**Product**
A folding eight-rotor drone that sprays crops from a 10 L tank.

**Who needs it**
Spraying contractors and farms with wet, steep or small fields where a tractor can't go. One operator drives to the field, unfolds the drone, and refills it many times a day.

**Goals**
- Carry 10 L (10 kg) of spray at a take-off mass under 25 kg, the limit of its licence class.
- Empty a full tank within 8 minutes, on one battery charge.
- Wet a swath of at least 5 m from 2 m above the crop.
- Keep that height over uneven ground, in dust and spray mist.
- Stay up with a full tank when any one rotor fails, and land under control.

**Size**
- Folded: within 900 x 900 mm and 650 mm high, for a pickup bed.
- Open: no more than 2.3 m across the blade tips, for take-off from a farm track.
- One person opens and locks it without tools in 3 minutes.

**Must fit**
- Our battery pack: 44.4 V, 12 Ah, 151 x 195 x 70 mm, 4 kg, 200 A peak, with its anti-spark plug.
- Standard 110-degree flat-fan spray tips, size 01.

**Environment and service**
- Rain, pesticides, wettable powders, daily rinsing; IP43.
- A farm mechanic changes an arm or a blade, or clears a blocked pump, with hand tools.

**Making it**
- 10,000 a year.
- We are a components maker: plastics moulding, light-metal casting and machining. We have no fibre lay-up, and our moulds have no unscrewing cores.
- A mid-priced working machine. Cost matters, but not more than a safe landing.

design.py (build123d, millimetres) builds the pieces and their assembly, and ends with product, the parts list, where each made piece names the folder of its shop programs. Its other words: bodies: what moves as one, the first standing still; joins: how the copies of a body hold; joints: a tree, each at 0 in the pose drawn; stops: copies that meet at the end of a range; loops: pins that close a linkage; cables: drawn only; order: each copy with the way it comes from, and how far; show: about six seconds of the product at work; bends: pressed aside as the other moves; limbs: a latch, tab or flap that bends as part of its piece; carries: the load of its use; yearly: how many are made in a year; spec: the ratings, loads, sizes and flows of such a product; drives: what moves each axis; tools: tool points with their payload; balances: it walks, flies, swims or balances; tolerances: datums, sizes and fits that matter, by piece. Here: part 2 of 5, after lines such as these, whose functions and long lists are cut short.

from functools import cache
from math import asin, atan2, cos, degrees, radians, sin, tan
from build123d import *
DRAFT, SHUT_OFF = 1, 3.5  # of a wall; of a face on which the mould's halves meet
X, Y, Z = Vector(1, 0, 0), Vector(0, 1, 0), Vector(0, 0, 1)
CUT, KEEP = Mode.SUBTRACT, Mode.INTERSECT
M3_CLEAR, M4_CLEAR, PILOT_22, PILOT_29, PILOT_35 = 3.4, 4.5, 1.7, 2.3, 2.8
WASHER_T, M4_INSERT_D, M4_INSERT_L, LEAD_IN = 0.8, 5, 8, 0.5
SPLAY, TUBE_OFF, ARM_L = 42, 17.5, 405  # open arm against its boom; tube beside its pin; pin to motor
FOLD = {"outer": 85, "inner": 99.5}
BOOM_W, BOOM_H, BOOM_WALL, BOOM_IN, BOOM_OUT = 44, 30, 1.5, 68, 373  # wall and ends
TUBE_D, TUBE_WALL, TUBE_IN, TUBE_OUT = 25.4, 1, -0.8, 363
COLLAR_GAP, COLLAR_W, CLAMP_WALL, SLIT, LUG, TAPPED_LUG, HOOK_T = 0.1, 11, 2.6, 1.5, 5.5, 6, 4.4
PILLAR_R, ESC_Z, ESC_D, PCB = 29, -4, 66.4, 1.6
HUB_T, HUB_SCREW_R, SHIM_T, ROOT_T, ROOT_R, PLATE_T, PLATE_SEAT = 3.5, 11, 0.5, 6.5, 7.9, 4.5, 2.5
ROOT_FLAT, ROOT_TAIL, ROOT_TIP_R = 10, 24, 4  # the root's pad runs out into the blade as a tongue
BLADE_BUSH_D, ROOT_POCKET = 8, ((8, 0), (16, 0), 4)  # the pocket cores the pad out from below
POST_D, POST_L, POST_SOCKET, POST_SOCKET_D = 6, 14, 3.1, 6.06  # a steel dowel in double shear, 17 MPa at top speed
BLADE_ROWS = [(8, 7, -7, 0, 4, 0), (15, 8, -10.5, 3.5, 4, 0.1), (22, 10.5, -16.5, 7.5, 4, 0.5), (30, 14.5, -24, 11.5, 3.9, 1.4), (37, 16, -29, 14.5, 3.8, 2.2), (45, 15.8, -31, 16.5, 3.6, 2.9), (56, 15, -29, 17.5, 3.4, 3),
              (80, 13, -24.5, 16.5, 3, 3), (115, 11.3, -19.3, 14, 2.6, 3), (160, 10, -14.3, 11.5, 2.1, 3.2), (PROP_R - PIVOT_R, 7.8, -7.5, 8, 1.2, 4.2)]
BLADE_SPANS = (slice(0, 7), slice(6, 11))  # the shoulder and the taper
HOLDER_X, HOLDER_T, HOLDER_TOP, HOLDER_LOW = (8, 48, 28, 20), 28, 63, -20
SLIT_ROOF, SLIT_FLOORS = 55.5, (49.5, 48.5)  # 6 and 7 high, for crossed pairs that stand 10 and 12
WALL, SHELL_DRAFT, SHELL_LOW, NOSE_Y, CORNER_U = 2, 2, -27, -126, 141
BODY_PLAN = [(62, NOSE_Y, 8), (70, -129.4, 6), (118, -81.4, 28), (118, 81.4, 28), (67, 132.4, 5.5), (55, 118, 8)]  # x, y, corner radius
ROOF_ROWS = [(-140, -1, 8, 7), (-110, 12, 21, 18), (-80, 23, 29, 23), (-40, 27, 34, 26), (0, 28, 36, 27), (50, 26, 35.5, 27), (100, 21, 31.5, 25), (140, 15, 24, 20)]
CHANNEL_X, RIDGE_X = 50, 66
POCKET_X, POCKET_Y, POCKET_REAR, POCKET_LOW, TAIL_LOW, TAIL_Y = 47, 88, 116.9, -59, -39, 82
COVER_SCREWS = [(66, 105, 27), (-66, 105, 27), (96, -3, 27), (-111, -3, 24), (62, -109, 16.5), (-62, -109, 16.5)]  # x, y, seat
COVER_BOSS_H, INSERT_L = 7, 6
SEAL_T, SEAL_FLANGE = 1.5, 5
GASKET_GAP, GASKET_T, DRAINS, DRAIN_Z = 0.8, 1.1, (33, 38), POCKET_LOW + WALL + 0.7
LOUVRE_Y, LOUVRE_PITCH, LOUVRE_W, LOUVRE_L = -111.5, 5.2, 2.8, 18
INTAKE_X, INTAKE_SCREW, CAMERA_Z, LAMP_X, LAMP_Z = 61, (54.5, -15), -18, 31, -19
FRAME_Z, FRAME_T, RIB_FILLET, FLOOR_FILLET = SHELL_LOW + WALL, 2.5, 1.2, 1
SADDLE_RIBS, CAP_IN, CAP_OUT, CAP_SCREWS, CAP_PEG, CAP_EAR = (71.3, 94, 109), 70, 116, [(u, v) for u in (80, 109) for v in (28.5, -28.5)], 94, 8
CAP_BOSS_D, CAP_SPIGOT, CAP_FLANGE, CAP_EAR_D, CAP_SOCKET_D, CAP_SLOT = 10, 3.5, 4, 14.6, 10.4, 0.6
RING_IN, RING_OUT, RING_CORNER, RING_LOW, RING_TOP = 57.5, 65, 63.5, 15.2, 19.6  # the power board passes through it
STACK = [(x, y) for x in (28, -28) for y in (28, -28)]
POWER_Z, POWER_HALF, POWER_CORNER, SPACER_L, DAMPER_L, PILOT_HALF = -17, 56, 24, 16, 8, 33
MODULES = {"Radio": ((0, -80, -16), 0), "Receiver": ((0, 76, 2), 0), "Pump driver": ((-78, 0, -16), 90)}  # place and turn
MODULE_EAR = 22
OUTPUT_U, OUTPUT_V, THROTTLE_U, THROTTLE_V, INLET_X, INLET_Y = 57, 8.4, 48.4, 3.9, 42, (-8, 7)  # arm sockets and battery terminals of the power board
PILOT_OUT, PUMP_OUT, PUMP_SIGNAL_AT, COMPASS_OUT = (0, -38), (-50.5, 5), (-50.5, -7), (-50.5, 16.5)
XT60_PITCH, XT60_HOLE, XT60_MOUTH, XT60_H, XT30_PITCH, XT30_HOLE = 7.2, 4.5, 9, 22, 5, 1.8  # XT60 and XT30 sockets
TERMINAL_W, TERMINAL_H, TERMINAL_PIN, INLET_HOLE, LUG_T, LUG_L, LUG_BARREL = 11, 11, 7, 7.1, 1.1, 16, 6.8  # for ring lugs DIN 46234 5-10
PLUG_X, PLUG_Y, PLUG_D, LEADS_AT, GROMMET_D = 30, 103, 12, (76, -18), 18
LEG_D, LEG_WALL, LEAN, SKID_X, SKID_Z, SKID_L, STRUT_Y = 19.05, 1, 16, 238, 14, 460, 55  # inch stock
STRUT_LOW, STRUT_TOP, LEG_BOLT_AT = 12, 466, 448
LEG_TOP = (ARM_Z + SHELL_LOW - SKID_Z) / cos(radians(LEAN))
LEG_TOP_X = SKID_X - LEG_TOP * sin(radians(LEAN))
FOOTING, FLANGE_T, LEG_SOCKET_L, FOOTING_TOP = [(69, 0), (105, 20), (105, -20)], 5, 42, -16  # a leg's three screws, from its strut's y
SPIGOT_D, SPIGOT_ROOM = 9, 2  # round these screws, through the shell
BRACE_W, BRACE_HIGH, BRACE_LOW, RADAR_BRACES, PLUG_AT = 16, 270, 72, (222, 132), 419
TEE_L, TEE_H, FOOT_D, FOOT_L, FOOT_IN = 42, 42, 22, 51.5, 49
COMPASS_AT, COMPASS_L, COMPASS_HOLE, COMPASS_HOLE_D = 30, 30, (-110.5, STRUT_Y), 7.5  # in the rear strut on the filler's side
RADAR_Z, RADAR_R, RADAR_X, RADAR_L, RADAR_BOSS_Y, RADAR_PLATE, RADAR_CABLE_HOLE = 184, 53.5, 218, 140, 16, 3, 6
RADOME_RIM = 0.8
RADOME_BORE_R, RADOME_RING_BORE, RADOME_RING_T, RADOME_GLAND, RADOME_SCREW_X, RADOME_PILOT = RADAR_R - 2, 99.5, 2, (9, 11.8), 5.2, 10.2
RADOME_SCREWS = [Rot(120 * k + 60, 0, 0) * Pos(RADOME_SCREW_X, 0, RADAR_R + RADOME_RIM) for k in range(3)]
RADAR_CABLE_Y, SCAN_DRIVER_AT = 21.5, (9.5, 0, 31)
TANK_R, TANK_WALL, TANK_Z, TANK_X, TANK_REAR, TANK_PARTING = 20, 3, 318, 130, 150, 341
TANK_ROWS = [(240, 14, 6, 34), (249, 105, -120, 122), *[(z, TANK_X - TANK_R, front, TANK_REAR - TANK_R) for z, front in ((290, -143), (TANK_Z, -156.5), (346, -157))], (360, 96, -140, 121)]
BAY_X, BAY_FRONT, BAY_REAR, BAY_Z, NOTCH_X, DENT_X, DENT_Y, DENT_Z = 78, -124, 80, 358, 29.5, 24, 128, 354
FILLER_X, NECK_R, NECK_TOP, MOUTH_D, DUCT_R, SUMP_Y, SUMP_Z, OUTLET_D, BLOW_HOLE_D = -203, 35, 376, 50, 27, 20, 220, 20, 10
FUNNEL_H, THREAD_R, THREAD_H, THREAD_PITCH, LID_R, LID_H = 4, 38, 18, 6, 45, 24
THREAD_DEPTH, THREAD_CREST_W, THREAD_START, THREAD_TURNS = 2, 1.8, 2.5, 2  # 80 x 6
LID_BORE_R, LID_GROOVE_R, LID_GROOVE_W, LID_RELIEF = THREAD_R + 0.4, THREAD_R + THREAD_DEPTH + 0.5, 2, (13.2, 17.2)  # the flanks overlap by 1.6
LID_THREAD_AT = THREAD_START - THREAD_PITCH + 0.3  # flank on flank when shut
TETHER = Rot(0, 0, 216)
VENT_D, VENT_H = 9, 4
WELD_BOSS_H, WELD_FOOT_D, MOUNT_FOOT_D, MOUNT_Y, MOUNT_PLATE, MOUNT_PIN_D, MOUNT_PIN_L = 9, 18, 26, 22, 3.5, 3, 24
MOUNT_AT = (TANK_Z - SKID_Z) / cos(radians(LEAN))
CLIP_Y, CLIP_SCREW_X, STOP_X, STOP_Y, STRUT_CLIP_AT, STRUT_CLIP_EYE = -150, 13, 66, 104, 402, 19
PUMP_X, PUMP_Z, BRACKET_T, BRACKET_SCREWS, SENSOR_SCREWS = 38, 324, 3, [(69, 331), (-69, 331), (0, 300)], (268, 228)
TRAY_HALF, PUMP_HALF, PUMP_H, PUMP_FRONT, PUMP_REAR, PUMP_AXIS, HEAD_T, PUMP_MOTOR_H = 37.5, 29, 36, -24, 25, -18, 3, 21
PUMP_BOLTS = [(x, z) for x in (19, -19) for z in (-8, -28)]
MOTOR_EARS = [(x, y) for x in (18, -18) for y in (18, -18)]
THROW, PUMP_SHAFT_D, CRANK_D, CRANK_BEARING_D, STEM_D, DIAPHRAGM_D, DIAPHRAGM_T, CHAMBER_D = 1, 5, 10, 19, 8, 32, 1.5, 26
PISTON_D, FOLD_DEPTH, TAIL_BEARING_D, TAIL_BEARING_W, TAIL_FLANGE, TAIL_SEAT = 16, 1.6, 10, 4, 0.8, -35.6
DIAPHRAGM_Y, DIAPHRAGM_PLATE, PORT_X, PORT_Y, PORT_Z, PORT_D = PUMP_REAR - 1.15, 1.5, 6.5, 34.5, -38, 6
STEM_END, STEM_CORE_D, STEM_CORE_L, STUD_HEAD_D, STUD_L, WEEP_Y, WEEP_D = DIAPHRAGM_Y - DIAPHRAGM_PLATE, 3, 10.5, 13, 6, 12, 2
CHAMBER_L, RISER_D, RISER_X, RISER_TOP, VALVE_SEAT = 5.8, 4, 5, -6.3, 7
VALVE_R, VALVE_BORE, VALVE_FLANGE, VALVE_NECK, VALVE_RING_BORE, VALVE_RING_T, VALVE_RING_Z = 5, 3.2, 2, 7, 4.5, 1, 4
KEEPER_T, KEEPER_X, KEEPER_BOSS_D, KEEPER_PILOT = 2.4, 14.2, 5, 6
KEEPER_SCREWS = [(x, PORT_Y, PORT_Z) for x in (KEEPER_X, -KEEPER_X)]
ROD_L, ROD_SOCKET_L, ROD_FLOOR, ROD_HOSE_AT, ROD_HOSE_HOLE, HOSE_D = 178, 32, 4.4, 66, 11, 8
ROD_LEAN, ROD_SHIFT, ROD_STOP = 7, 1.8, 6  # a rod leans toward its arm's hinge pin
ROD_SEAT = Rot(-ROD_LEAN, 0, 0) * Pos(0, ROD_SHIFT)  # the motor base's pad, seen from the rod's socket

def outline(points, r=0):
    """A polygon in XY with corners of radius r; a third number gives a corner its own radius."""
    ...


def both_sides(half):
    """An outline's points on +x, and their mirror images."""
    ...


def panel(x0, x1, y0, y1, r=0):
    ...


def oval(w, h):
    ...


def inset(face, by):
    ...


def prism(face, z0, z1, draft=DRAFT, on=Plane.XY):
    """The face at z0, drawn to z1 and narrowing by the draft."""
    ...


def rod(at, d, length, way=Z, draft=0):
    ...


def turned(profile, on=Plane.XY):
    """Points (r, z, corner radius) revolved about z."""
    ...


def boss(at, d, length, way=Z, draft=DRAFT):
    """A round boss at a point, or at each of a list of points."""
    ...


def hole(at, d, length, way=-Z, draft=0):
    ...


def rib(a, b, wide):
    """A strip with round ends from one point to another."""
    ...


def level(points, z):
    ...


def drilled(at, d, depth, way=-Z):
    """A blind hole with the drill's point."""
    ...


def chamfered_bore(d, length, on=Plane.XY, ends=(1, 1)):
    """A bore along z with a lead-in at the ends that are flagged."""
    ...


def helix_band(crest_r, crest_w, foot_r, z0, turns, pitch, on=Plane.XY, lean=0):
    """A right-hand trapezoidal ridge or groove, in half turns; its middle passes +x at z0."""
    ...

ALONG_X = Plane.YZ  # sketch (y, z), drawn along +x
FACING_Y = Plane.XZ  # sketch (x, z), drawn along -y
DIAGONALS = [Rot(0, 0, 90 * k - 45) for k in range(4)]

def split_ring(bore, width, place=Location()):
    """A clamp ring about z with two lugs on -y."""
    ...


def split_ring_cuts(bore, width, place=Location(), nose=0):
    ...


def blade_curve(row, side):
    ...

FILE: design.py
def blade_root():
    """The eye and its pad. At top speed the blade pulls with 975 N, which load the eye with 26 MPa."""
    slant = asin((ROOT_R - ROOT_TIP_R) / (ROOT_TAIL - ROOT_TIP_R))
    heel, toe = ROOT_R * tan(radians(45) + slant / 2), ROOT_TIP_R * tan(radians(45) - slant / 2)
    plan = outline([(-ROOT_R, -heel, ROOT_R - 0.1), (ROOT_TAIL, -toe, ROOT_TIP_R - 0.1), (ROOT_TAIL, toe, ROOT_TIP_R - 0.1), (-ROOT_R, heel, ROOT_R - 0.1)])
    side = outline([(-10, -ROOT_T / 2), (ROOT_FLAT, -ROOT_T / 2), (ROOT_TAIL + 1, 0.3), (ROOT_TAIL + 1, ROOT_T / 2 + 0.4), (ROOT_FLAT, ROOT_T / 2), (-10, ROOT_T / 2)])
    with BuildPart() as p:
        add([prism(plan, 0, z) for z in (ROOT_T, -ROOT_T)])
        add(prism(side, -10, 10, 0, FACING_Y), mode=KEEP)
    return p.part


def make_blade_ccw():
    root, sections = blade_root(), []
    for row in BLADE_ROWS:
        upper, lower = blade_curve(row, 1), blade_curve(row, -1)
        sections.append(Wire([upper, Edge.make_line(upper @ 1, lower @ 1), lower, Edge.make_line(lower @ 0, upper @ 0)]))
    with BuildPart() as p:
        add([Solid.make_loft(sections[span]) for span in BLADE_SPANS])
        add(root)
        for y in BLADE_ROWS[-1][1:3]:  # the tip's corners
            tip, side = BLADE_ROWS[-1][0], y / abs(y)
            add(prism(outline([(tip - 9, y + 1.6 * side), (tip + 0.2, y - 0.2 * side, 3), (tip + 0.2, y - 6 * side), (tip + 3, y + 3 * side)]), -5, 15, 0), mode=CUT)
        hole((0, 0, ROOT_T), BLADE_BUSH_D, 2 * ROOT_T)
        add(prism(rib(*ROOT_POCKET), -ROOT_T / 2, -0.7, 5), mode=CUT)
    return p.part


def make_blade_bush():
    return ring(POST_D + 0.1, BLADE_BUSH_D, -ROOT_T / 2, ROOT_T / 2)


def make_blade_cw():
    with BuildPart() as p:
        add(mirror(make_blade_ccw(), Plane.XZ, mode=Mode.PRIVATE))
    return p.part


def folded_tube_y(which, x):
    """Where the front pair's tubes pass x."""
    place = arm_place(0, which) * Pos(0, TUBE_OFF)
    a, b = place.position, (place * Pos(1, 0)).position
    return a.Y + (b.Y - a.Y) * (x - a.X) / (b.X - a.X)


def holder_outline():
    """(y, z) of the foam block: two slits that pinch the blades, two clips for the tubes."""
    x = sum(HOLDER_X) / len(HOLDER_X)
    outer, inner = (folded_tube_y(which, x) for which in FOLD)
    y0, y1, web, (floor0, floor1) = outer - 20, inner + 19, (outer + inner) / 2 + 4, SLIT_FLOORS
    with BuildSketch() as s:
        add(outline([(y0, HOLDER_LOW), (y1, HOLDER_LOW), (y1, floor1, 5), (web + 4, floor1, 1.2), (web + 4, SLIT_ROOF, 1.2), (y1, SLIT_ROOF, 2.4), (y1, HOLDER_TOP, 5),
                     (y0, HOLDER_TOP, 5), (y0, SLIT_ROOF, 2.4), (web - 4, SLIT_ROOF, 1.2), (web - 4, floor0, 1.2), (y0, floor0, 5)], 2))
        with Locations((outer, 0), (inner, 0)):
            Circle(TUBE_D / 2, mode=CUT)
            Rectangle(TUBE_D - 5, 25, align=(Align.CENTER, Align.MAX), mode=CUT)
    return s.face()


def make_blade_holder():
    with BuildPart() as p:
        add(prism(holder_outline(), -HOLDER_T / 2, HOLDER_T / 2, 0, ALONG_X))
    return p.part


# ---------------------------------------------------------------- centre body
def body_plan(wall=0):
    return inset(outline(both_sides(BODY_PLAN)), wall)


@cache
def canopy(wall=0):
    """The cover's outer body, or the room that a wall leaves in it."""
    sections = []
    for y, floor, ridge, edge in ROOF_ROWS:
        floor, ridge, edge, step = floor - wall, ridge - wall, edge - wall, 0.25 * wall
        with BuildSketch() as s:
            with BuildLine():
                ThreePointArc((-CHANNEL_X - step, floor - 0.5), (0, floor), (CHANNEL_X + step, floor - 0.5))
                for side in (1, -1):
                    Spline((side * (CHANNEL_X + step), floor - 0.5), (side * (RIDGE_X + step), ridge), tangents=[(side, -0.02), (side, 0)])
                    TangentArc((side * (RIDGE_X + step), ridge), (side * 125, edge), tangent=(side, 0))
                Polyline((125, edge), (125, -12), (-125, -12), (-125, edge))
            make_face()
        sections.append(s.face().outer_wire().moved(FACING_Y.offset(-y).location))
    with BuildPart() as p:
        add(prism(body_plan(wall), -0.5 * wall, 45, SHELL_DRAFT))
        add(Solid.make_loft(sections), mode=KEEP)
        roof = [f for f in p.faces() if f.normal_at().Z > 0.5]
        fillet([e for f in roof for e in f.edges() if sum(e in g.edges() for g in roof) == 1], 3.5 - wall)
    return p.part


def boom_openings():
    return [prism(oval(BOOM_W + 2 * SEAL_T, BOOM_H + 2 * SEAL_T), CORNER_U - 8, CORNER_U + 5, 0, ALONG_X).moved(turn) for turn in DIAGONALS]


def make_top_cover():
    with BuildPart() as room:
        add(canopy(WALL))
        hole([(x, y, seat + 12) for x, y, seat in COVER_SCREWS], 9.6, 12 + COVER_BOSS_H, -Z, DRAFT)
    with BuildPart() as p:
        add(canopy())
        add([room.part, *boom_openings()], mode=CUT)
        hole([(x, y, seat + 12) for x, y, seat in COVER_SCREWS], 6.8, 12, -Z, DRAFT)
        hole(COVER_SCREWS, M3_CLEAR, COVER_BOSS_H + 1)
    return p.part


@cache
def tub(wall=0, corner=0):
    """The lower shell's outer body, or the room that a wall leaves in it, with its floor's corners rounded."""
    with BuildPart() as pocket:
        add(prism(inset(panel(-POCKET_X - 1, POCKET_X + 1, POCKET_Y, POCKET_REAR, 5), wall), -24, POCKET_LOW + wall, SHELL_DRAFT))
    with BuildPart() as p:
        add(prism(body_plan(wall), 0.5 * wall or -GASKET_GAP, TAIL_LOW - 1, SHELL_DRAFT))
        add(prism(outline([(-140, 5), (-140, SHELL_LOW + wall), (TAIL_Y, SHELL_LOW + wall, 5 * corner), (140, TAIL_LOW + wall), (140, 5)]), -130, 130, 0, ALONG_X), mode=KEEP)
        if corner:
            walls = {e for f in p.faces() if abs(f.normal_at().Z) < 0.5 for e in f.edges()}
            fillet([e for f in p.faces() if f.normal_at().Z < -0.9 for e in f.edges() if e in walls], corner)
        add(pocket.part)
    return p.part


def nose_opening():
    """For the cooling air and the camera's cable."""
    return prism(panel(-46, 46, NOSE_Y - 3, NOSE_Y + 6), 1, SHELL_LOW + 5, 3)


NOSE = Pos(0, NOSE_Y - GASKET_GAP * tan(radians(SHELL_DRAFT))) * Rot(SHELL_DRAFT, 0, 0)  # the shell's front face
INTAKE_SCREWS = [(x, 0, INTAKE_SCREW[1]) for x in (INTAKE_SCREW[0], -INTAKE_SCREW[0])]


def shell_moulding():
    feet = [SHELL_LOW + 1 + min(0, (y - TAIL_Y) * (TAIL_LOW - SHELL_LOW) / (140 - TAIL_Y)) for x, y, seat in COVER_SCREWS]
    tops = [(x, y, seat - COVER_BOSS_H) for x, y, seat in COVER_SCREWS]
    with BuildPart() as p:
        add(tub())
        add([tub(WALL, FLOOR_FILLET), *boom_openings()], mode=CUT)
        add(nose_opening(), mode=CUT)
        add([rod((x, y, foot), 8.8, top - foot, Z, 0.6) for (x, y, top), foot in zip(tops, feet)])
        add([prism(panel(x - 2.6, x + 2.6, NOSE_Y + 1.8, NOSE_Y + 8), SHELL_LOW + 1, INTAKE_SCREW[1] + 3) for x in (INTAKE_SCREW[0], -INTAKE_SCREW[0])])
        add([prism(panel(x - 5.7, x, y - 2.4, y + 2.4), SHELL_LOW + 1, -1.5, 0.6) for x, y, top in tops if x == min(at[0] for at in tops)])  # ties a post to the wall
        hole(tops, 4, INSERT_L + 1)
        add([rod((x, y, TAIL_LOW), 5.6, top - INSERT_L - 2.5 - TAIL_LOW, Z, 0.8) for x, y, top in tops], mode=CUT)
        pilot, slotted = [(side * FOOTING[0][0], STRUT_Y) for side in (1, -1)]  # these two of the frame's spigots locate it; the others have room for the shrinkage
        hole((*pilot, FRAME_Z), SPIGOT_D + 0.3, WALL)
        add(prism(oval(SPIGOT_D + SPIGOT_ROOM, SPIGOT_D + 0.3).moved(Pos(slotted)), FRAME_Z, SHELL_LOW, 0), mode=CUT)
        hole(level([at for at in LEG_BOLTS if at not in (pilot, slotted)], FRAME_Z), SPIGOT_D + SPIGOT_ROOM, WALL)
        with Locations([(side * LOUVRE_PITCH * k, LOUVRE_Y) for side in (1, -1) for k in (1, 2, 3, 4, 5, 7, 8, 9)]):  # most of the cooling air comes in here, out of the rain
            add(prism(panel(-LOUVRE_W / 2, LOUVRE_W / 2, -LOUVRE_L / 2, LOUVRE_L / 2, 1), FRAME_Z, SHELL_LOW, 3), mode=CUT)
        hole([(x, PLUG_Y, POCKET_LOW + WALL) for x in (PLUG_X, -PLUG_X)], PLUG_D, WALL)
        hole((*LEADS_AT, FRAME_Z), GROMMET_D, WALL)
        hole((*COMPASS_HOLE, FRAME_Z), COMPASS_HOLE_D, WALL)  # over the strut, inside its socket
    return p.part


def make_lower_shell():
    with BuildPart() as p:
        add(shell_moulding())
        add([rod(Vector(at) - Y, PILOT_22, 10, Y).moved(NOSE) for at in INTAKE_SCREWS], mode=CUT)
        hole([(x, POCKET_REAR, DRAIN_Z) for x in DRAINS], 1, 5, -Y)
    return p.part


def gasket_strip(toward):
    """The length of sponge strip that lies on the rim between two booms."""
    with BuildPart() as p:
        add(prism(body_plan(0.1), -GASKET_GAP, GASKET_T - GASKET_GAP, 0))
        add([prism(body_plan(WALL - 0.1), -1, 1, 0), *boom_openings()], mode=CUT)
    return p.solids().sort_by(Axis((0, 0, 0), toward))[-1]


def make_side_gasket():
    return gasket_strip(X)


def make_nose_gasket():
    return gasket_strip(-Y)


def make_tail_gasket():
    return gasket_strip(Y)


LEG_BOLTS = [(side * x, y + dy) for side in (1, -1) for y in (STRUT_Y, -STRUT_Y) for x, dy in FOOTING]


def module_screws(name):
    at, turn = MODULES[name]
    return [(Pos(at) * Rot(0, 0, turn) * Pos(x, 0)).position for x in (MODULE_EAR, -MODULE_EAR)]


def rib_roots(part, floors):
    """The edges along which walls rise from these faces."""
    rising = {e for f in part.faces() if f.center().Z > floors[0].center().Z + 0.1 for e in f.edges()}
    return [e for f in floors for e in f.edges() if e in rising]


def make_centre_frame():
    """A ribbed tray with a saddle for each boom and a footing for each leg."""
    floor, sunk, (outboard, reach) = FRAME_Z + FRAME_T, FRAME_Z + 1, FOOTING[1]
    plan = outline(both_sides([(40, -100), (54, -99), (68, -103), (76, -104), (111, -79), (111, -26), (90.5, -9), (90.5, 8), (111, 26), (111, 78), (107, 82)]), 2)
    ears = [at for name in MODULES for at in module_screws(name)]
    ties = [((outboard, STRUT_Y - reach), (outboard, STRUT_Y + reach)), ((outboard, STRUT_Y - reach), (80, STRUT_Y - reach)), ((outboard, STRUT_Y + reach), (89, 66))]
    foot, tip = CAP_BOSS_D / 2 + 0.25, CAP_BOSS_D / 2 - 0.05
    spigot = turned([(0, FRAME_Z), (foot, FRAME_Z), (tip, CAP_SPIGOT - LEAD_IN), (tip - LEAD_IN, CAP_SPIGOT), (0, CAP_SPIGOT)])
    with BuildPart() as saddle:
        add([prism(panel(u - 1.3, u + 1.7, -25, 25), FRAME_Z, 0, 0.6) for u in SADDLE_RIBS])
        add([prism(panel(CAP_IN + 0.4, 110, v - 1.3, v + 1.3), FRAME_Z, 0, 0.6) for v in (24.4, -24.4)])
        add(prism(panel(-0.5, 110, -1.1, 1.1), FRAME_Z, POWER_Z - 3, 0.6))
        with Locations(CAP_SCREWS):
            add(spigot)
        add(prism(oval(BOOM_W, BOOM_H), 60, 130, 0, ALONG_X), mode=CUT)
    with BuildPart() as p:
        add(prism(plan, FRAME_Z, floor))
        add([saddle.part.moved(turn) for turn in DIAGONALS])
        add([prism(panel(60.5, 62.9, -39, 39), sunk, -14, 0.6).moved(Rot(0, 0, 90 * k)) for k in range(4)])
        add([prism(rib((sx * a[0], sy * a[1]), (sx * b[0], sy * b[1]), 2.4), sunk, FOOTING_TOP - 0.5, 0.6) for a, b in ties for sx in (1, -1) for sy in (1, -1)])
        add([rod(at, 8.5, POWER_Z - sunk, Z, DRAFT) for at in level(STACK, sunk)] + [rod((at.X, at.Y, sunk), 6.2, at.Z - sunk, Z, 0.6) for at in ears])
        boss(level(LEG_BOLTS, sunk), CAP_BOSS_D + 0.3, FOOTING_TOP - sunk)
        add([prism(panel(0, 6.3, -4, 4), sunk, FOOTING_TOP - 0.5, 0.6).moved(Pos(sx * FOOTING[0][0], sy * STRUT_Y) * Rot(0, 0, sy * (90 - 45 * sx))) for sx in (1, -1) for sy in (1, -1)])  # webs to the saddles
        for radius, footings in ((RIB_FILLET, False), (RIB_FILLET / 2, True)):  # round the footings there is less room
            floors = [f for f in p.faces().filter_by_position(Axis.Z, floor, floor).filter_by(Plane.XY) if (abs(f.center().X) > 82) == footings]
            fillet(rib_roots(p.part, floors), radius)
        boss(level(LEG_BOLTS, FRAME_Z), SPIGOT_D, WALL, -Z)  # through the shell, onto the leg's flange
        hole(level(STACK, POWER_Z), 4, INSERT_L + 0.8)
        hole(ears, PILOT_29, 8)
        with Locations(DIAGONALS):
            hole(level(CAP_SCREWS, CAP_SPIGOT), M4_INSERT_D, M4_INSERT_L)
            hole(level(CAP_SCREWS, CAP_SPIGOT - M4_INSERT_L), M4_CLEAR, 16, -Z, 0.6)
        hole(level(LEG_BOLTS, FOOTING_TOP), M4_INSERT_D, M4_INSERT_L)
        hole(level(LEG_BOLTS, FOOTING_TOP), M4_CLEAR, FOOTING_TOP - SHELL_LOW)
        hole((*LEADS_AT, floor), GROMMET_D + 3, FRAME_T)  # clear of the grommet, which seals in the shell
        hole((*COMPASS_HOLE, floor), COMPASS_HOLE_D, FRAME_T)
    return p.part


def octagon(half, corner):
    """A square with its corners cut off, at that distance along the diagonals."""
    cut = corner / cos(radians(45)) - half
    return outline(both_sides([(cut, -half), (half, -cut), (half, cut), (cut, half)]))


def under_ring():
    half = CAP_IN + 1.3
    return prism(panel(-half, half, -half, half), 0, RING_LOW, SHUT_OFF).moved(DIAGONALS[0])


def make_upper_frame():
    """Four boom caps and a ring. The booms' bending crosses the body as a push in the ring and a pull in the centre frame's floor;
    the saddles' inner bosses stand in the caps' ears with 0.25 of play and carry the shear. The outer sockets are slots along the boom, for the mouldings' shrinkage."""
    def gusset(u0, u1, crown, top):
        return prism(panel(u0, u1, -32, 32), 0.3, top + 1, 0.6) & prism(outline(both_sides([(31, 0), (31, CAP_FLANGE), (crown, top)])), 60, 130, 0, ALONG_X)

    inner, outer = sorted({u for u, v in CAP_SCREWS})
    with BuildPart() as cap:
        add(prism(oval(BOOM_W + 5, BOOM_H + 5), CAP_IN - 1, CAP_OUT + 1, 0, ALONG_X) & prism(panel(CAP_IN, CAP_OUT, -40, 40), 0.3, 20))
        add(prism(panel(CAP_IN + 1, CAP_OUT - 0.3, -32.5, 32.5, 4), 0.3, CAP_FLANGE))
        boss(level(CAP_SCREWS, 0.3), CAP_EAR_D, CAP_EAR - 0.3)
        add([gusset(CAP_IN - 0.2, CAP_IN + 4.2, 23, RING_TOP), gusset(inner + 5, inner + 7, 15, 19), gusset(outer - 7, outer - 5, 16, 22), gusset(outer + 4.9, outer + 6.7, 16, 22)])
        add(prism(oval(BOOM_W, BOOM_H), 60, 130, 0, ALONG_X), mode=CUT)
        boss((CAP_PEG, 0, BOOM_H / 2 + 0.5), 4.9, 2.8, -Z, 0)
        for u, v in CAP_SCREWS:
            slot = CAP_SLOT if u == outer else 0
            socket = (oval(CAP_SOCKET_D + slot, CAP_SOCKET_D) if slot else Face(Wire.make_circle(CAP_SOCKET_D / 2))).moved(Pos(u, v))
            add([prism(inset(socket, -0.06), 0.3, CAP_SPIGOT + 0.3), prism(inset(socket, -0.4), 0.3, 0.9, 40)], mode=CUT)
            hole((u, v, CAP_EAR), M4_CLEAR + slot, CAP_EAR)
        hole(level(CAP_SCREWS, CAP_EAR + 16), 9.9, 16, -Z, DRAFT)
    with BuildPart() as p:
        add(prism(octagon(RING_OUT, CAP_IN + 1.5), RING_LOW, RING_TOP))
        add([cap.part.moved(turn) for turn in DIAGONALS])
        add([under_ring(), prism(octagon(RING_IN + 0.1, RING_CORNER + 0.1), RING_TOP, RING_LOW)], mode=CUT)
    return p.part


def make_boom_seal():
    with BuildPart() as p:
        add(prism(oval(BOOM_W + 2 * SEAL_T, BOOM_H + 2 * SEAL_T), -4, 0, 0))
        add(prism(oval(BOOM_W + 2 * SEAL_FLANGE, BOOM_H + 2 * SEAL_FLANGE), 0, 3, 15))
        add(prism(oval(BOOM_W - 0.6, BOOM_H - 0.6), -5, 4, 0), mode=CUT)
    return p.part

@cache
def snout(wall=0):
    """The air intake's outer body, or the room in it; its open back is at y = 0."""
    brow = outline([(4, 6.3), (-13, -8), (-13, -13), (-5.5, -28.5), (4, -28.5)])
    hood = outline([(4, 3.5), (-21, -10.5), (-21, -25.5), (4, -27)])
    with BuildPart() as p:
        add(prism(inset(panel(-INTAKE_X, INTAKE_X, -28, 4, 4), wall), -wall, 14, 6, FACING_Y) & prism(inset(brow, wall), -70, 70, 0, ALONG_X))
        add(prism(inset(outline(both_sides([(14.5, -22), (27, 2 * wall)])), wall), -30, 10, 0) & prism(inset(hood, wall), -70, 70, 0, ALONG_X))
        boss([(x, -1, LAMP_Z) for x in (LAMP_X, -LAMP_X)], 14.6 - 2 * wall, 10.5 - wall, -Y)
    return p.part


def make_intake():
    screws = [(x, -14, z) for x, y, z in INTAKE_SCREWS]
    with BuildPart() as room:
        add(snout(1.8))
        hole(screws, 9.8, 17, Y, DRAFT)
    with BuildPart() as p:
        add(snout())
        add(room.part, mode=CUT)
        hole((0, -22, CAMERA_Z), 8, 4, Y)
        hole([(x, -13, LAMP_Z) for x in (LAMP_X, -LAMP_X)], 8, 4, Y)
        hole(screws, 6.4, 11, Y, DRAFT)
        hole(screws, 2.4, 15, Y)
        add([prism(panel(side * x - 1.1, side * x + 1.1, -25, -11, 0.8), 4.5, 14, 0.6, FACING_Y) for side in (1, -1) for x in (40.5, 44, 47.5)], mode=CUT)
    return p.part


FILTER_MIDDLE = -14.5
FILTER_CORNERS = both_sides([(49.7, FILTER_MIDDLE - 11.5), (49.7, FILTER_MIDDLE + 11.5)])
FILTER_HOLES = [(0, CAMERA_Z), (LAMP_X, LAMP_Z), (-LAMP_X, LAMP_Z)]  # for the leads


def make_filter():
    with BuildPart() as p:
        with BuildSketch():
            add(outline(FILTER_CORNERS, 2))
            with Locations(FILTER_HOLES):
                Circle(2, mode=CUT)
        extrude(amount=4)
    return p.part


def power_outline():
    a, b = POWER_HALF, POWER_HALF - POWER_CORNER
    return both_sides([(b, -a), (a, -b), (a, b), (b, a)])


def make_power_board():
    with BuildPart() as p:
        with BuildSketch():
            add(outline(power_outline()))
            with Locations(STACK):
                Circle(1.6, mode=CUT)
            with Locations(DIAGONALS), Locations((OUTPUT_U, OUTPUT_V), (OUTPUT_U, -OUTPUT_V)), GridLocations(0, XT60_PITCH, 1, 2):
                Circle(XT60_HOLE / 2, mode=CUT)
            with Locations(PUMP_OUT), GridLocations(0, XT30_PITCH, 1, 2):
                Circle(XT30_HOLE / 2, mode=CUT)
            with Locations([(INLET_X, y) for y in INLET_Y]):
                Circle(INLET_HOLE / 2, mode=CUT)
        extrude(amount=PCB)
    return p.part


def make_flight_controller():
    with BuildPart() as p:
        with BuildSketch():
            Rectangle(2 * PILOT_HALF, 2 * PILOT_HALF)
            with Locations(STACK):
                Circle(1.6, mode=CUT)
        extrude(amount=PCB)
    return p.part


# ---------------------------------------------------------------- landing gear and radar
LEG_RING = LEG_D + 2 * CLAMP_WALL
LEVEL = Rot(0, LEAN, 0)  # level and plumb, within a leg
STRUT_RINGS = [Pos(0, -STRUT_Y), Pos(0, STRUT_Y) * Rot(0, 0, 180)]
FLANGE_HOLES = [LEVEL * Pos(x - LEG_TOP_X, y) for x, y in FOOTING]


def leg_tube(z0, z1):
    with BuildSketch(Plane.XY.offset(z0)) as s:
        Circle(LEG_D / 2)
        Circle(LEG_D / 2 - LEG_WALL, mode=CUT)
    extrude(s.sketch, z1 - z0)


def make_strut():
    with BuildPart() as p:
        leg_tube(STRUT_LOW, STRUT_TOP)
        hole([(LEG_D, 0, z) for z in (LEG_BOLT_AT, MOUNT_AT)], 3.1, 2 * LEG_D, -X)
    return p.part


def make_skid():
    with BuildPart() as p:
        leg_tube(-SKID_L / 2, SKID_L / 2)
    return p.part


def socket_bore():
    return chamfered_bore(LEG_D + 0.1, LEG_SOCKET_L + STRUT_TOP - LEG_TOP, Plane.XY.offset(-LEG_SOCKET_L), (1, 0))


def socket_moulding():
    """Its origin is where the strut's axis meets the underside of the body. Two ribs reach in to the third screw."""
    bolt, (toe, *heels) = LEG_BOLT_AT - LEG_TOP, [at.position for at in FLANGE_HOLES]
    plan = outline([(toe.X - 7, -10), (heels[0].X - 9, heels[1].Y - 7), (9, heels[1].Y - 7), (15, -8), (15, 8), (9, heels[0].Y + 7), (heels[0].X - 9, heels[0].Y + 7), (toe.X - 7, 10)], 4)
    rib_side = prism(outline([(toe.X - 5, 20), (toe.X - 5, toe.Z - FLANGE_T), (0, -27), (0, 20)]), -20, 20, 0, FACING_Y)
    with BuildPart() as p:
        add(prism(plan, 14, -12))
        add(prism(panel(-60, 40, -40, 40), -FLANGE_T, 0, 0).moved(LEVEL), mode=KEEP)
        boss((0, 0, 6), LEG_RING + 1.4, LEG_SOCKET_L + 6, -Z)
        add(prism(panel(-12.9, 12.9, -4, 4), 6, bolt - 5, 0.5))
        add([prism(panel(toe.X - 6, 0, y - 1.6, y + 1.6), 14, -28, 0.6) & rib_side for y in (7, -7)])
        add(prism(panel(-60, 40, -40, 40), 0, 30, 0).moved(LEVEL), mode=CUT)
        add(socket_bore(), mode=CUT)
        hole((0, 0, 8), 19.4, 8 + LEG_TOP - STRUT_TOP - 2.5, -Z, DRAFT)
        hole((0, 0, 0), 10, LEG_TOP - STRUT_TOP)  # a way from the strut into the body
        hole((20, 0, bolt), 3.1, 40, -X)
    return p.part


def make_leg_socket():
    with BuildPart() as p:
        add(socket_moulding())
        add([rod(Z, M4_CLEAR, FLANGE_T + 2, -Z).moved(at) for at in FLANGE_HOLES], mode=CUT)
    return p.part


def tee_bores():
    """For the skid and for the strut."""
    return [chamfered_bore(LEG_D + 0.1, TEE_L, FACING_Y.offset(-TEE_L / 2)), chamfered_bore(LEG_D + 0.1, TEE_H - STRUT_LOW, Plane.XY.offset(STRUT_LOW), (0, 1))]


def make_tee():
    r = LEG_RING / 2
    with BuildPart() as p:
        add(turned([(0, -TEE_L / 2), (r + 0.6, -TEE_L / 2), (r + 0.6, 3 - TEE_L / 2), (r, 3.6 - TEE_L / 2), (r, TEE_L / 2 - 3.6), (r + 0.6, TEE_L / 2 - 3), (r + 0.6, TEE_L / 2), (0, TEE_L / 2)], FACING_Y))
        add(turned([(0, 0), (r - 0.2, 0), (r - 0.2, TEE_H - 3.6), (r + 0.6, TEE_H - 3), (r + 0.6, TEE_H), (0, TEE_H)]))
        add(prism(outline(both_sides([(17, 5), (17, 12), (11, 30)])), -1.3, 1.3, 0, ALONG_X))
        add(tee_bores(), mode=CUT)
        hole((0, 0, STRUT_LOW), LEG_D - 2, STRUT_LOW)
    return p.part


def make_foot():
    """A thin cap that shuts the skid's end; the foam sleeves bear on the ground."""
    r, bore = FOOT_D / 2, LEG_D / 2 - 0.2
    with BuildPart() as p:
        add(turned([(bore + LEAD_IN, 0), (r, 0), (r, FOOT_L, 1.5), (0, FOOT_L), (0, FOOT_IN), (bore, FOOT_IN), (bore, LEAD_IN)]))
    return p.part


def make_brace():
    with BuildPart() as p:
        add(prism(panel(-7, 7, -STRUT_Y, STRUT_Y), 0, BRACE_W))
        for y in (-33, -11, 11, 33):
            add(prism(panel(-4.9, 4.9, y - 10, y + 10, 1.5), BRACE_W, 0), mode=CUT)
        for place in STRUT_RINGS:
            split_ring(LEG_D, BRACE_W, place)
            split_ring_cuts(LEG_D, BRACE_W, place)
    return p.part


WEB = Pos(0, 0, BRACE_W / 2) * LEVEL  # plumb, through the middle of a clamp


def web_moulding():
    """A brace whose web stands plumb."""
    with BuildPart() as p:
        add(prism(panel(-RADAR_PLATE / 2, RADAR_PLATE / 2, -STRUT_Y, STRUT_Y), -12, 12, 0).moved(WEB))
        add(prism(panel(-10, 10, -60, 60), 0, BRACE_W, 0), mode=KEEP)
        for place in STRUT_RINGS:
            split_ring(LEG_D, BRACE_W, place)
            split_ring_cuts(LEG_D, BRACE_W, place)
    return p.part


def make_radar_brace():
    with BuildPart() as p:
        add(web_moulding())
        add([rod((-3, y, 0), 3.8, 6, X).moved(WEB) for y in (RADAR_BOSS_Y, -RADAR_BOSS_Y)], mode=CUT)
    return p.part


MOUNT_FACE = TANK_X + WELD_BOSS_H - (SKID_X - MOUNT_AT * sin(radians(LEAN)))  # from the strut's axis, level
MOUNT_NECK = 10.6


def mount_plan(side):
    return prism(outline([(-5, 0), (-16, side * 10), (-16, side * (MOUNT_Y + 8)), (0, side * (MOUNT_Y + 8)), (0, 0)]), 0, BRACE_W, SHUT_OFF)


def mount_moulding(side):
    """A clamp on a strut, with a plumb tab to one side for the tank or the battery plug."""
    lugs = Rot(0, 0, 90 - 90 * side)
    with BuildPart() as p:
        add(prism(panel(MOUNT_FACE, MOUNT_FACE + MOUNT_PLATE, side * 3, side * 40), -14, 14, 0).moved(WEB))
        add(prism(panel(MOUNT_FACE, 10, -20, 20), -14, 14, 0).moved(WEB) & prism(outline([(0, 0), (side * MOUNT_NECK, 0), (side * (MOUNT_NECK + 0.2), BRACE_W), (0, BRACE_W)]), -20, 0, 0, ALONG_X))
        add(mount_plan(side), mode=KEEP)
        split_ring(LEG_D, BRACE_W, lugs)
        split_ring_cuts(LEG_D, BRACE_W, lugs)
    return p.part


def strut_mount(side):
    with BuildPart() as p:
        add(mount_moulding(side))
        add(rod((MOUNT_FACE - 1, side * MOUNT_Y, 0), M4_CLEAR, MOUNT_PLATE + 2, X).moved(WEB), mode=CUT)
        hole((20, 0, BRACE_W / 2), MOUNT_PIN_D - 0.1, 40, -X)  # the pin sets the tank's height and bears its weight
    return p.part


def make_left_mount():
    return strut_mount(1)


def make_right_mount():
    return strut_mount(-1)


def radar_screws():
    """Where the radar's bosses meet their braces, from the middle of its base."""
    return [Vector(SKID_X - at * sin(radians(LEAN)) + RADAR_PLATE / 2 - RADAR_X, y, SKID_Z + at * cos(radians(LEAN)) - RADAR_Z) for at in RADAR_BRACES for y in (RADAR_BOSS_Y, -RADAR_BOSS_Y)]


SCAN_DRIVER_EARS = [Vector(SCAN_DRIVER_AT) + Y * y for y in (MODULE_EAR, -MODULE_EAR)]


def radar_base_moulding():
    """Its spigot centres the radome, and carries the O-ring on its neck."""
    spigot, neck, inside, shoulder, end = RADOME_BORE_R - 0.4, RADOME_RING_BORE / 2 + 0.1, RADAR_R - 4.9, RADOME_GLAND[0], RADOME_GLAND[1] + 1.5
    with BuildPart() as p:
        add(turned([(0, 0), (RADAR_R - 0.1, 0), (RADAR_R, 2.5), (spigot + 0.06, 2.5), (spigot - 0.06, shoulder), (neck, shoulder), (neck - 0.05, end - 0.3), (neck - 0.35, end), (inside, end), (inside - 0.15, 2.5, 1.2), (0, 2.5)], ALONG_X))
        add(turned([(31.2, 0.5), (31.2, 0), (30, 0, 1), (29.6, -12), (27.8, -12), (27.4, 0, 1), (26.2, 0), (26.2, 0.5)], ALONG_X))
        add([prism(panel(-2.5, 2.5, -RADOME_PILOT - 3, -2.9, 1), 2 - RADOME_SCREW_X, shoulder - RADOME_SCREW_X - 0.8, DRAFT, ALONG_X).moved(at) for at in RADOME_SCREWS])
        for at in radar_screws():
            boss((0.5, at.Y, at.Z), 8.6, 0.5 - at.X, -X)
            gusset = prism(outline([(0.5, 0), (at.X + 2, 0), (-9, -0.45 * at.Z), (0.5, -0.45 * at.Z)]), -2, 2, 0, FACING_Y) & prism(panel(-1.1, 1.1, -25, 25), 0.5, -45, 0.6, ALONG_X)
            add(gusset.moved(Pos(0, at.Y, at.Z)))
            hole(at, PILOT_35 + 0.1, 12, X, 0.6)
            if at.X < -16:
                hole((4, at.Y, at.Z), 4.2, -at.X - 9.5, -X, 0.6)
        for y in (10, -10):
            hole((-1, y, 0), M3_CLEAR, 4, X)
        hole((-1, RADAR_CABLE_Y, 0), RADAR_CABLE_HOLE, 4, X)
        boss([(2, at.Y, at.Z) for at in SCAN_DRIVER_EARS], 6.2, SCAN_DRIVER_AT[0] - 2, X)
        hole(SCAN_DRIVER_EARS, PILOT_29, 8, -X)
    return p.part


def make_radar_base():
    with BuildPart() as p:
        add(radar_base_moulding())
        for at in RADOME_SCREWS:
            drilled(at.position, PILOT_22, RADOME_PILOT, (at * Pos(0, 0, -1)).position - at.position)
    return p.part


def radome_moulding():
    r, end = RADAR_R - RADAR_L * tan(radians(DRAFT)), RADOME_GLAND[1]
    with BuildPart() as p:
        add(turned([(RADOME_BORE_R + LEAD_IN, 2.5), (RADAR_R + RADOME_RIM, 2.5), (RADAR_R + RADOME_RIM - 0.05, 7.5), (RADAR_R - 0.1, 8.3), (r, RADAR_L, 11), (22, RADAR_L), (21, RADAR_L - 0.6), (0, RADAR_L - 0.6),
                    (0, RADAR_L - 2.3), (r - 2, RADAR_L - 2.3, 9), (RADOME_BORE_R - 1.2, end), (RADOME_BORE_R - 0.1, end), (RADOME_BORE_R, 2.5 + 2 * LEAD_IN)], ALONG_X))
    return p.part


def make_radome():
    with BuildPart() as p:
        add(radome_moulding())
        add([rod(Z, 2.5, 5, -Z).moved(at) for at in RADOME_SCREWS], mode=CUT)
    return p.part


# ---------------------------------------------------------------- tank and spray system
BLOW_HOLE = (TANK_X, 0, TANK_PARTING)


def faceted(rows):
    """A convex solid through level rectangles (z, half width, front, rear)."""
    rings = [[(-x, y0, z), (x, y0, z), (x, y1, z), (-x, y1, z)] for z, x, y0, y1 in rows]
    sides = [[a[k - 1], a[k], b[k], b[k - 1]] for a, b in zip(rings, rings[1:]) for k in range(4)]
    return Solid(Shell([Face(Wire.make_polygon(points)) for points in (rings[0][::-1], *sides, rings[-1])])).fix().clean()


def creases(solid):
    """The edges at which two faces meet at an angle."""
    faces = solid.faces()
    return [e for e in solid.edges() if len(both := [f for f in faces if e in f.edges()]) == 2 and both[0].normal_at(e @ 0.5).dot(both[1].normal_at(e @ 0.5)) < 0.99]


@cache
def tank_body(wall=0):
    """The tank's outer body, or the room that a wall leaves in it: 10.4 L lie below the roof of the filler's duct, along which the air leaves."""
    r, low, top = NECK_R - wall, TANK_Z - NECK_R + wall, NECK_TOP - wall
    with BuildPart() as p:
        add(faceted(TANK_ROWS).offset_3d([], TANK_R - wall))
        # the battery's bay, the gap for its strap, and the dent for the pumps' cables
        for x, front, rear, z in ((BAY_X, BAY_FRONT, BAY_REAR, BAY_Z), (NOTCH_X, -200, 0, BAY_Z), (DENT_X, DENT_Y, 200, DENT_Z)):
            add(faceted([(z + 7, x - 7, front + 7, rear - 7), (z + 47, x + 3, front - 3, rear + 3)]).offset_3d([], 7 + wall), mode=CUT)
        fillet([e for e in creases(p.part) if e.center().Z > TANK_Z], 4.5 - wall)
        add(turned([(0, low), (r - 1, low, r - 2), (r, TANK_PARTING), (r - 0.7, top, 4 - wall), (0, top)]).moved(Pos(FILLER_X, 0)))
        duct = outline(both_sides([(DUCT_R - 1, TANK_Z - DUCT_R, DUCT_R - 2), (DUCT_R, TANK_PARTING), (DUCT_R - 9, NECK_TOP - 0.5, 10)]))
        add(prism(inset(duct, wall), FILLER_X, -BAY_X - 20, 0, ALONG_X))
        fillet([e for e in creases(p.part) if -TANK_X - 1 < e.center().X < -BAY_X - 20 and abs(e.center().Y) < DUCT_R + 1], 3 + wall)
    return p.part


def make_tank():
    with BuildPart() as p:
        add(tank_body())
        add(tank_body(TANK_WALL), mode=CUT)
        hole((FILLER_X, 0, NECK_TOP), MOUTH_D, TANK_WALL + 1)
        hole(BLOW_HOLE, BLOW_HOLE_D, 5, -X)
        hole((0, SUMP_Y, SUMP_Z), OUTLET_D, TANK_WALL + 1, Z)
    return p.part


def funnel_room():
    return [(THREAD_R - 3, THREAD_H), (THREAD_R - 3.3, 1.5), (NECK_R - 5, 2.5 - FUNNEL_H)]


def make_filler_neck():
    """A threaded funnel, centred in the tank's mouth and welded on."""
    with BuildPart() as p:
        add(turned([(MOUTH_D / 2 - 0.4, -2.5 - FUNNEL_H), (MOUTH_D / 2 - 0.3, -FUNNEL_H), (NECK_R - 4, -FUNNEL_H), (THREAD_R, -0.5), (THREAD_R, THREAD_H), *funnel_room(), (MOUTH_D / 2 - 3, 2.5 - FUNNEL_H), (MOUTH_D / 2 - 2.8, -2.5 - FUNNEL_H)]))
        for band in helix_band(THREAD_R + THREAD_DEPTH, THREAD_CREST_W, THREAD_R - 0.3, THREAD_START, THREAD_TURNS, THREAD_PITCH):
            add(band)
    return p.part


LID_SEAT = THREAD_H + 1.7
LID_TOP = LID_SEAT + 2.5
LID_LOW, GASKET_R = LID_TOP - LID_H, LID_BORE_R + 0.05


def beyond_rim():
    """The room over the tether's eye."""
    return prism(panel(LID_R + 0.05, LID_R + 12, -10, 10), LID_SEAT, LID_LOW, SHUT_OFF).moved(TETHER)


def lid_moulding():
    r, low, top = LID_GROOVE_R + 2, LID_LOW, LID_TOP
    with BuildPart() as p:
        add(turned([(LID_BORE_R - 0.1, low), (r, low), (r + 0.4, top - 3), (LID_R, top - 3), (LID_R - 0.1, top, 1.5), (0, top), (0, LID_SEAT), (LID_BORE_R - 0.35, LID_SEAT)]))
        grip = prism(panel(r - 1, LID_R - 0.8, -5, 5, 1.2), top - 3, low)
        with PolarLocations(0, 10):
            add(grip)
        add([prism(panel(r - 1, LID_R + 2, y - 1.3, y + 1.3), top - 3, low).moved(TETHER) - beyond_rim() for y in (7, -7)])
        add((prism(panel(LID_R - 1, LID_R + 7, -7.8, 7.8, 0.8), low, low + 2.2, 0) - prism(panel(r, LID_R + 5, -6.2, 6.2, 1), low, low + 2.2, 0)).moved(TETHER))  # eye for a tether
        boss((0, 0, top - 0.5), 22, 1.1)
        add(prism(panel(0, 36, -8, 8, 2), top - 0.5, top + 0.4).moved(Rot(0, 0, 150)))
        add(turned([(LID_R - 7.5, top - 0.5), (LID_R - 6, top - 0.5), (LID_R - 6.2, top + 0.4), (LID_R - 7.3, top + 0.4)]))
        boss((0, 0, LID_SEAT), VENT_D + 3.4, VENT_H, -Z)
        hole((0, 0, LID_SEAT), VENT_D - 0.1, VENT_H)
        hole((0, 0, top + 1), 2, 5)  # to the breather valve
    return p.part


def make_filler_cap():
    # The thread is too deep to strip off a core, and is turned
    start, end, deep = *LID_RELIEF, LID_GROOVE_R - LID_BORE_R
    with BuildPart() as p:
        add(lid_moulding())
        add(turned([(LID_BORE_R - 2, LID_LOW), (LID_GROOVE_R, LID_LOW), (LID_BORE_R, LID_LOW + deep), (LID_BORE_R, start - deep), (LID_GROOVE_R, start), (LID_GROOVE_R, end), (LID_BORE_R, end),
                    (LID_BORE_R, LID_SEAT), (LID_BORE_R - 2, LID_SEAT)]), mode=CUT)
        add(helix_band(LID_GROOVE_R - 0.02, LID_GROOVE_W, LID_BORE_R - 0.3, LID_THREAD_AT - THREAD_PITCH, 4, THREAD_PITCH), mode=CUT)
    return p.part


def make_cap_gasket():
    with BuildPart() as p:
        with BuildSketch():
            Circle(GASKET_R)
            Circle(THREAD_R - 6, mode=CUT)
        extrude(amount=2)
    return p.part


def make_battery_clip():
    """Anchors the battery's strap in the notch of the bay."""
    with BuildPart() as p:
        add(prism(outline(both_sides([(19, -17, 1), (19, 6, 4), (7, 6, 4), (7, -7, 4)])), 0, 3))
        add(prism(panel(-18, 18, -16.8, -14.2), 2, 11))
        add(prism(panel(-3, 3, -23, -16), 0, 3))
        add(prism(panel(-5, 5, -25, -22.5), 0, 8))
        for x in (CLIP_SCREW_X, -CLIP_SCREW_X):
            hole((x, 0, 3), M4_CLEAR, 3)
    return p.part


def make_battery_stop():
    with BuildPart() as p:
        add(prism(panel(-8, 8, -18, 9, 3), 0, 3))
        add(prism(panel(-5, 5, -17.5, -15), 2, 9))
        hole((0, 0, 3), M4_CLEAR, 3)
    return p.part


def pump_bracket_holes():
    bolts = [(side * PUMP_X + x, PUMP_Z + z, M3_CLEAR) for side in (1, -1) for x, z in PUMP_BOLTS]
    return bolts + [(x, z, M4_CLEAR) for x, z in BRACKET_SCREWS] + [(0, z, M4_CLEAR) for z in SENSOR_SCREWS]


def make_pump_bracket():
    """Drawn upright; its face toward the tank is at y = 0."""
    plan = outline(both_sides([(17, 218), (17, 283), (78, 283), (78, 349), (58, 349, 1), (56, 359, 3), (30, 359, 3), (28, 349, 1)]), 4)  # two lugs on top carry the pumps' cables
    with BuildPart() as p:
        add(prism(plan, 0, -BRACKET_T - 6, DRAFT, FACING_Y))
        add(prism(inset(plan, 2.2), -BRACKET_T - 6, -BRACKET_T, DRAFT, FACING_Y), mode=CUT)
        for x, low, high in ((7, 284, 312), (-7, 284, 312), (0, 328, 348), (60, 328, 348), (-60, 328, 348), *[(x, 346, 358) for x in (38, 48, -38, -48)]):
            add(prism(panel(x - 1, x + 1, low, high), -BRACKET_T + 0.5, -BRACKET_T - 5, DRAFT, FACING_Y))
        for x, z, d in pump_bracket_holes():
            hole((x, 0, z), d, BRACKET_T, Y)
    return p.part


def pump_room(wall=0):
    return prism(inset(panel(2.5 - PUMP_HALF, PUMP_HALF - 2.5, 2.5 - PUMP_H, -4, 3), -wall), -PUMP_FRONT + 1, 3.5 - PUMP_REAR - wall, 0.5, FACING_Y)


def motor_seat():
    with BuildPart() as p:
        boss((0, 0, 0), 44.4, 1, Z, 0)
        boss(level(MOTOR_EARS, 0), 10.6, 1, Z, 0)
        boss(level(MOTOR_EARS, 0), PILOT_22, 5, -Z, 0)
        boss((0, 0, 0), CRANK_BEARING_D + 3, 5, -Z, 0)
    return p.part


def tail_seat():
    """For the bearing that carries the shaft's end, in the floor."""
    r = TAIL_BEARING_D / 2 - 0.05
    return turned([(0, TAIL_SEAT - 1), (6.2, TAIL_SEAT - 1), (6.2, TAIL_SEAT), (r + 0.3, TAIL_SEAT), (r, TAIL_SEAT + 0.3), (r, TAIL_SEAT + 3), (0, TAIL_SEAT + 3)])


def weep_hole():
    """Drains the crank case, and shows a torn diaphragm."""
    return rod((0, WEEP_Y, -PUMP_H - 0.6), WEEP_D, 3.8)


def make_pump_body():
    """The crank case, closed by the bracket at one end and the diaphragm at the other."""
    seat = motor_seat()
    with BuildPart() as p:
        add(prism(outline(both_sides([(PUMP_HALF, -PUMP_H, 5), (PUMP_HALF, -3.4, 1), (TRAY_HALF - 2.8, -3.4, 0.6), (TRAY_HALF - 2.8, -11, 0.6), (TRAY_HALF, -11, 1), (TRAY_HALF, 0.4, 1)])), -PUMP_FRONT, -PUMP_REAR, 0.5, FACING_Y))
        add(pump_room(), mode=CUT)
        boss((0, PUMP_REAR - 3, PUMP_AXIS), CHAMBER_D + 6, 3.9, -Y)
        boss((0, PUMP_REAR - 5, PUMP_AXIS), STEM_D + 5, 6, -Y)
        hole((0, PUMP_REAR, PUMP_AXIS), DIAPHRAGM_D + 0.4, PUMP_REAR - DIAPHRAGM_Y, -Y)
        hole((0, PUMP_REAR, PUMP_AXIS), CHAMBER_D, 4.8, -Y, DRAFT)
        hole((0, PUMP_REAR, PUMP_AXIS), STEM_D + 0.2, 12, -Y)
        hole((0, PUMP_REAR, PUMP_AXIS - 10), 2, 7, -Y)  # vents the diaphragm's back
        add([seat, tail_seat(), weep_hole()], mode=CUT)
        for x, z in PUMP_BOLTS:
            hole((x, PUMP_REAR, z), M3_CLEAR, 4, -Y)
    return p.part


def pump_risers():
    """From the valves' seats up behind the chamber."""
    r, seat = PORT_D / 2 + 0.03, PORT_Z + VALVE_SEAT + 0.3
    profile = [(0, PORT_Z - 1), (r + LEAD_IN, PORT_Z - 1), (r + LEAD_IN, PORT_Z), (r, PORT_Z + 2 * LEAD_IN), (r, seat), (RISER_D / 2, seat), (RISER_D / 2 - 0.2, RISER_TOP + 0.3), (0, RISER_TOP + 0.3)]
    return [turned(profile).moved(Pos(x, PORT_Y)) for x in (PORT_X, -PORT_X)]


def keeper_pilots():
    return [rod(at, PILOT_22, KEEPER_PILOT) for at in KEEPER_SCREWS]


def pump_head_relief():
    """Cores the head out between its plate and the valves' seats."""
    return prism(panel(-13, 13, PUMP_REAR + 2.5, PUMP_REAR + 4.7), PORT_Z - 1, PUMP_AXIS - 6, 0.6) - rod((0, PUMP_REAR, PUMP_AXIS), CHAMBER_D + 5.2, 10, Y)


def pump_chamber():
    """It opens into the risers at its top, so that the air leaves it."""
    mouths = [rod((x, PUMP_REAR, RISER_TOP - RISER_D / 2), RISER_D - 0.2, PORT_Y - PUMP_REAR + 0.6, Y) for x in (RISER_X, -RISER_X)]
    return [rod((0, PUMP_REAR, PUMP_AXIS), CHAMBER_D, CHAMBER_L, Y, 2), *mouths]


def make_pump_head():
    back = PUMP_REAR + HEAD_T
    with BuildPart() as p:
        add(prism(panel(-25, 25, 1 - PUMP_H, -1, 4), -PUMP_REAR, -back, DRAFT, FACING_Y))
        boss((0, back - 1, PUMP_AXIS), CHAMBER_D + 5, CHAMBER_L + 0.5, Y, 2)
        for x in (PORT_X, -PORT_X):
            add(prism(panel(x - 5.2, x + 5.2, PORT_Z, RISER_TOP + 2.8, 2), -PUMP_REAR, -PORT_Y - 5, DRAFT, FACING_Y))
        for side in (1, -1):  # lugs for the keeper's screws
            add(prism(panel(side * (PORT_X + 3), side * (KEEPER_X + KEEPER_BOSS_D / 2 + 0.2), PORT_Z - 2, PORT_Z + KEEPER_PILOT + 1.2, 0.8), -PUMP_REAR, -PORT_Y - KEEPER_BOSS_D / 2, DRAFT, FACING_Y))
        add(prism(panel(-25, 25, PUMP_REAR, PORT_Y + 5), PORT_Z - 3, PORT_Z, 0), mode=CUT)
        add([*pump_chamber(), *pump_risers(), *keeper_pilots(), pump_head_relief()], mode=CUT)
        for x, z in PUMP_BOLTS:
            hole((x, PUMP_REAR, z), M3_CLEAR, HEAD_T, Y)
    return p.part


def make_valve_keeper():
    """A fork under the flanges of a pump's two valves; with its screws out they are drawn for cleaning."""
    low, half = -VALVE_FLANGE - KEEPER_T, KEEPER_X + KEEPER_BOSS_D / 2 + 0.5
    with BuildPart() as p:
        add(prism(panel(-half, half, -VALVE_R + 1, VALVE_R + 3.5, 2), low, -VALVE_FLANGE))
        boss([(x, 0, -VALVE_FLANGE) for x in (KEEPER_X, -KEEPER_X)], KEEPER_BOSS_D, VALVE_FLANGE)
        add([prism(panel(x - VALVE_NECK / 2 - 0.15, x + VALVE_NECK / 2 + 0.15, -2 * VALVE_R, VALVE_R + 0.2, 1), low, 0, 0) for x in (PORT_X, -PORT_X)], mode=CUT)
        hole([(x, 0, 0) for x in (KEEPER_X, -KEEPER_X)], 2.5, -low)
    return p.part


def make_yoke():
    """The crank bearing runs in its slot and works the diaphragm."""
    slot = CRANK_BEARING_D / 2 + 0.1
    with BuildPart() as p:
        with BuildSketch(Plane.XY.offset(-3)):
            RectangleRounded(28, 2 * slot + 6, 5)
            RectangleRounded(2 * slot + 2 * THROW + 1, 2 * slot, 3, mode=CUT)
        extrude(amount=6)
        boss((0, slot + 0.5, 0), STEM_D, STEM_END - slot - 0.5, Y, 0)
        hole((0, STEM_END, 0), 4, INSERT_L + 1, -Y)
        hole((0, STEM_END, 0), STEM_CORE_D, STEM_CORE_L, -Y, DRAFT)
    return p.part


CRANK_SEAT = CRANK_D + 0.01  # k5
ECCENTRIC_PROFILE = [(CRANK_D / 2 - 0.3, -3), (CRANK_SEAT / 2, -2.7), (CRANK_SEAT / 2, 2.5), (6, 2.5), (6, 5)]


def make_eccentric():
    with BuildPart() as p:
        add(turned([(0, -3), *ECCENTRIC_PROFILE, (0, 5)]))
        hole((-THROW, 0, 5), PUMP_SHAFT_D - 0.03, 8)
    return p.part


def make_diaphragm():
    """Vulcanised round the head of a stud, so that nothing pierces its wet face. Its fold rolls: 0.62 mL a stroke, of which 3 bar take less than 0.1."""
    inner, outer = PISTON_D / 2 + 0.2, CHAMBER_D / 2 - 0.2
    middle, head, back, crown = (inner + outer) / 2, STUD_HEAD_D / 2, -DIAPHRAGM_PLATE, DIAPHRAGM_T + 1.2
    with BuildPart() as p:
        with BuildSketch(Plane.XZ):
            with BuildLine():
                Polyline((inner, 0), (head + 1.1, 0), (head + 1, back - 0.9), (head - 1.2, back - 0.9), (head - 1.2, back), (head, back), (head, 0), (0, 0), (0, crown), (head, crown),
                         (inner - 0.4, DIAPHRAGM_T), (inner + 0.7, DIAPHRAGM_T))
                ThreePointArc((inner + 0.7, DIAPHRAGM_T), (middle, DIAPHRAGM_T - FOLD_DEPTH), (outer - 0.7, DIAPHRAGM_T))
                Polyline((outer - 0.7, DIAPHRAGM_T), (DIAPHRAGM_D / 2, DIAPHRAGM_T), (DIAPHRAGM_D / 2, 0), (outer, 0))
                ThreePointArc((outer, 0), (middle, -FOLD_DEPTH), (inner, 0))
            make_face()
        revolve(axis=Axis.Z)
    return p.part


def make_diaphragm_plate():
    with BuildPart() as p:
        boss((0, 0, 0), STUD_HEAD_D, DIAPHRAGM_PLATE, -Z, 0)
        boss((0, 0, -DIAPHRAGM_PLATE), 3, STUD_L, -Z, 0)
    return p.part


def rod_bore():
    """Up to a floor that lies parallel to the seat, with two ledges that stop the rod square."""
    with BuildPart() as p:
        boss((0, 0, -ROD_SOCKET_L), LEG_D + 0.6, ROD_SOCKET_L, Z, 0.5)
        add(prism(panel(-20, 20, -20, 20), -ROD_FLOOR, 10, 0).moved(ROD_SEAT), mode=CUT)
        add([prism(panel(side * 7.5, side * 11, -1.2, 1.2), 0, -ROD_STOP) for side in (1, -1)], mode=CUT)
    return p.part
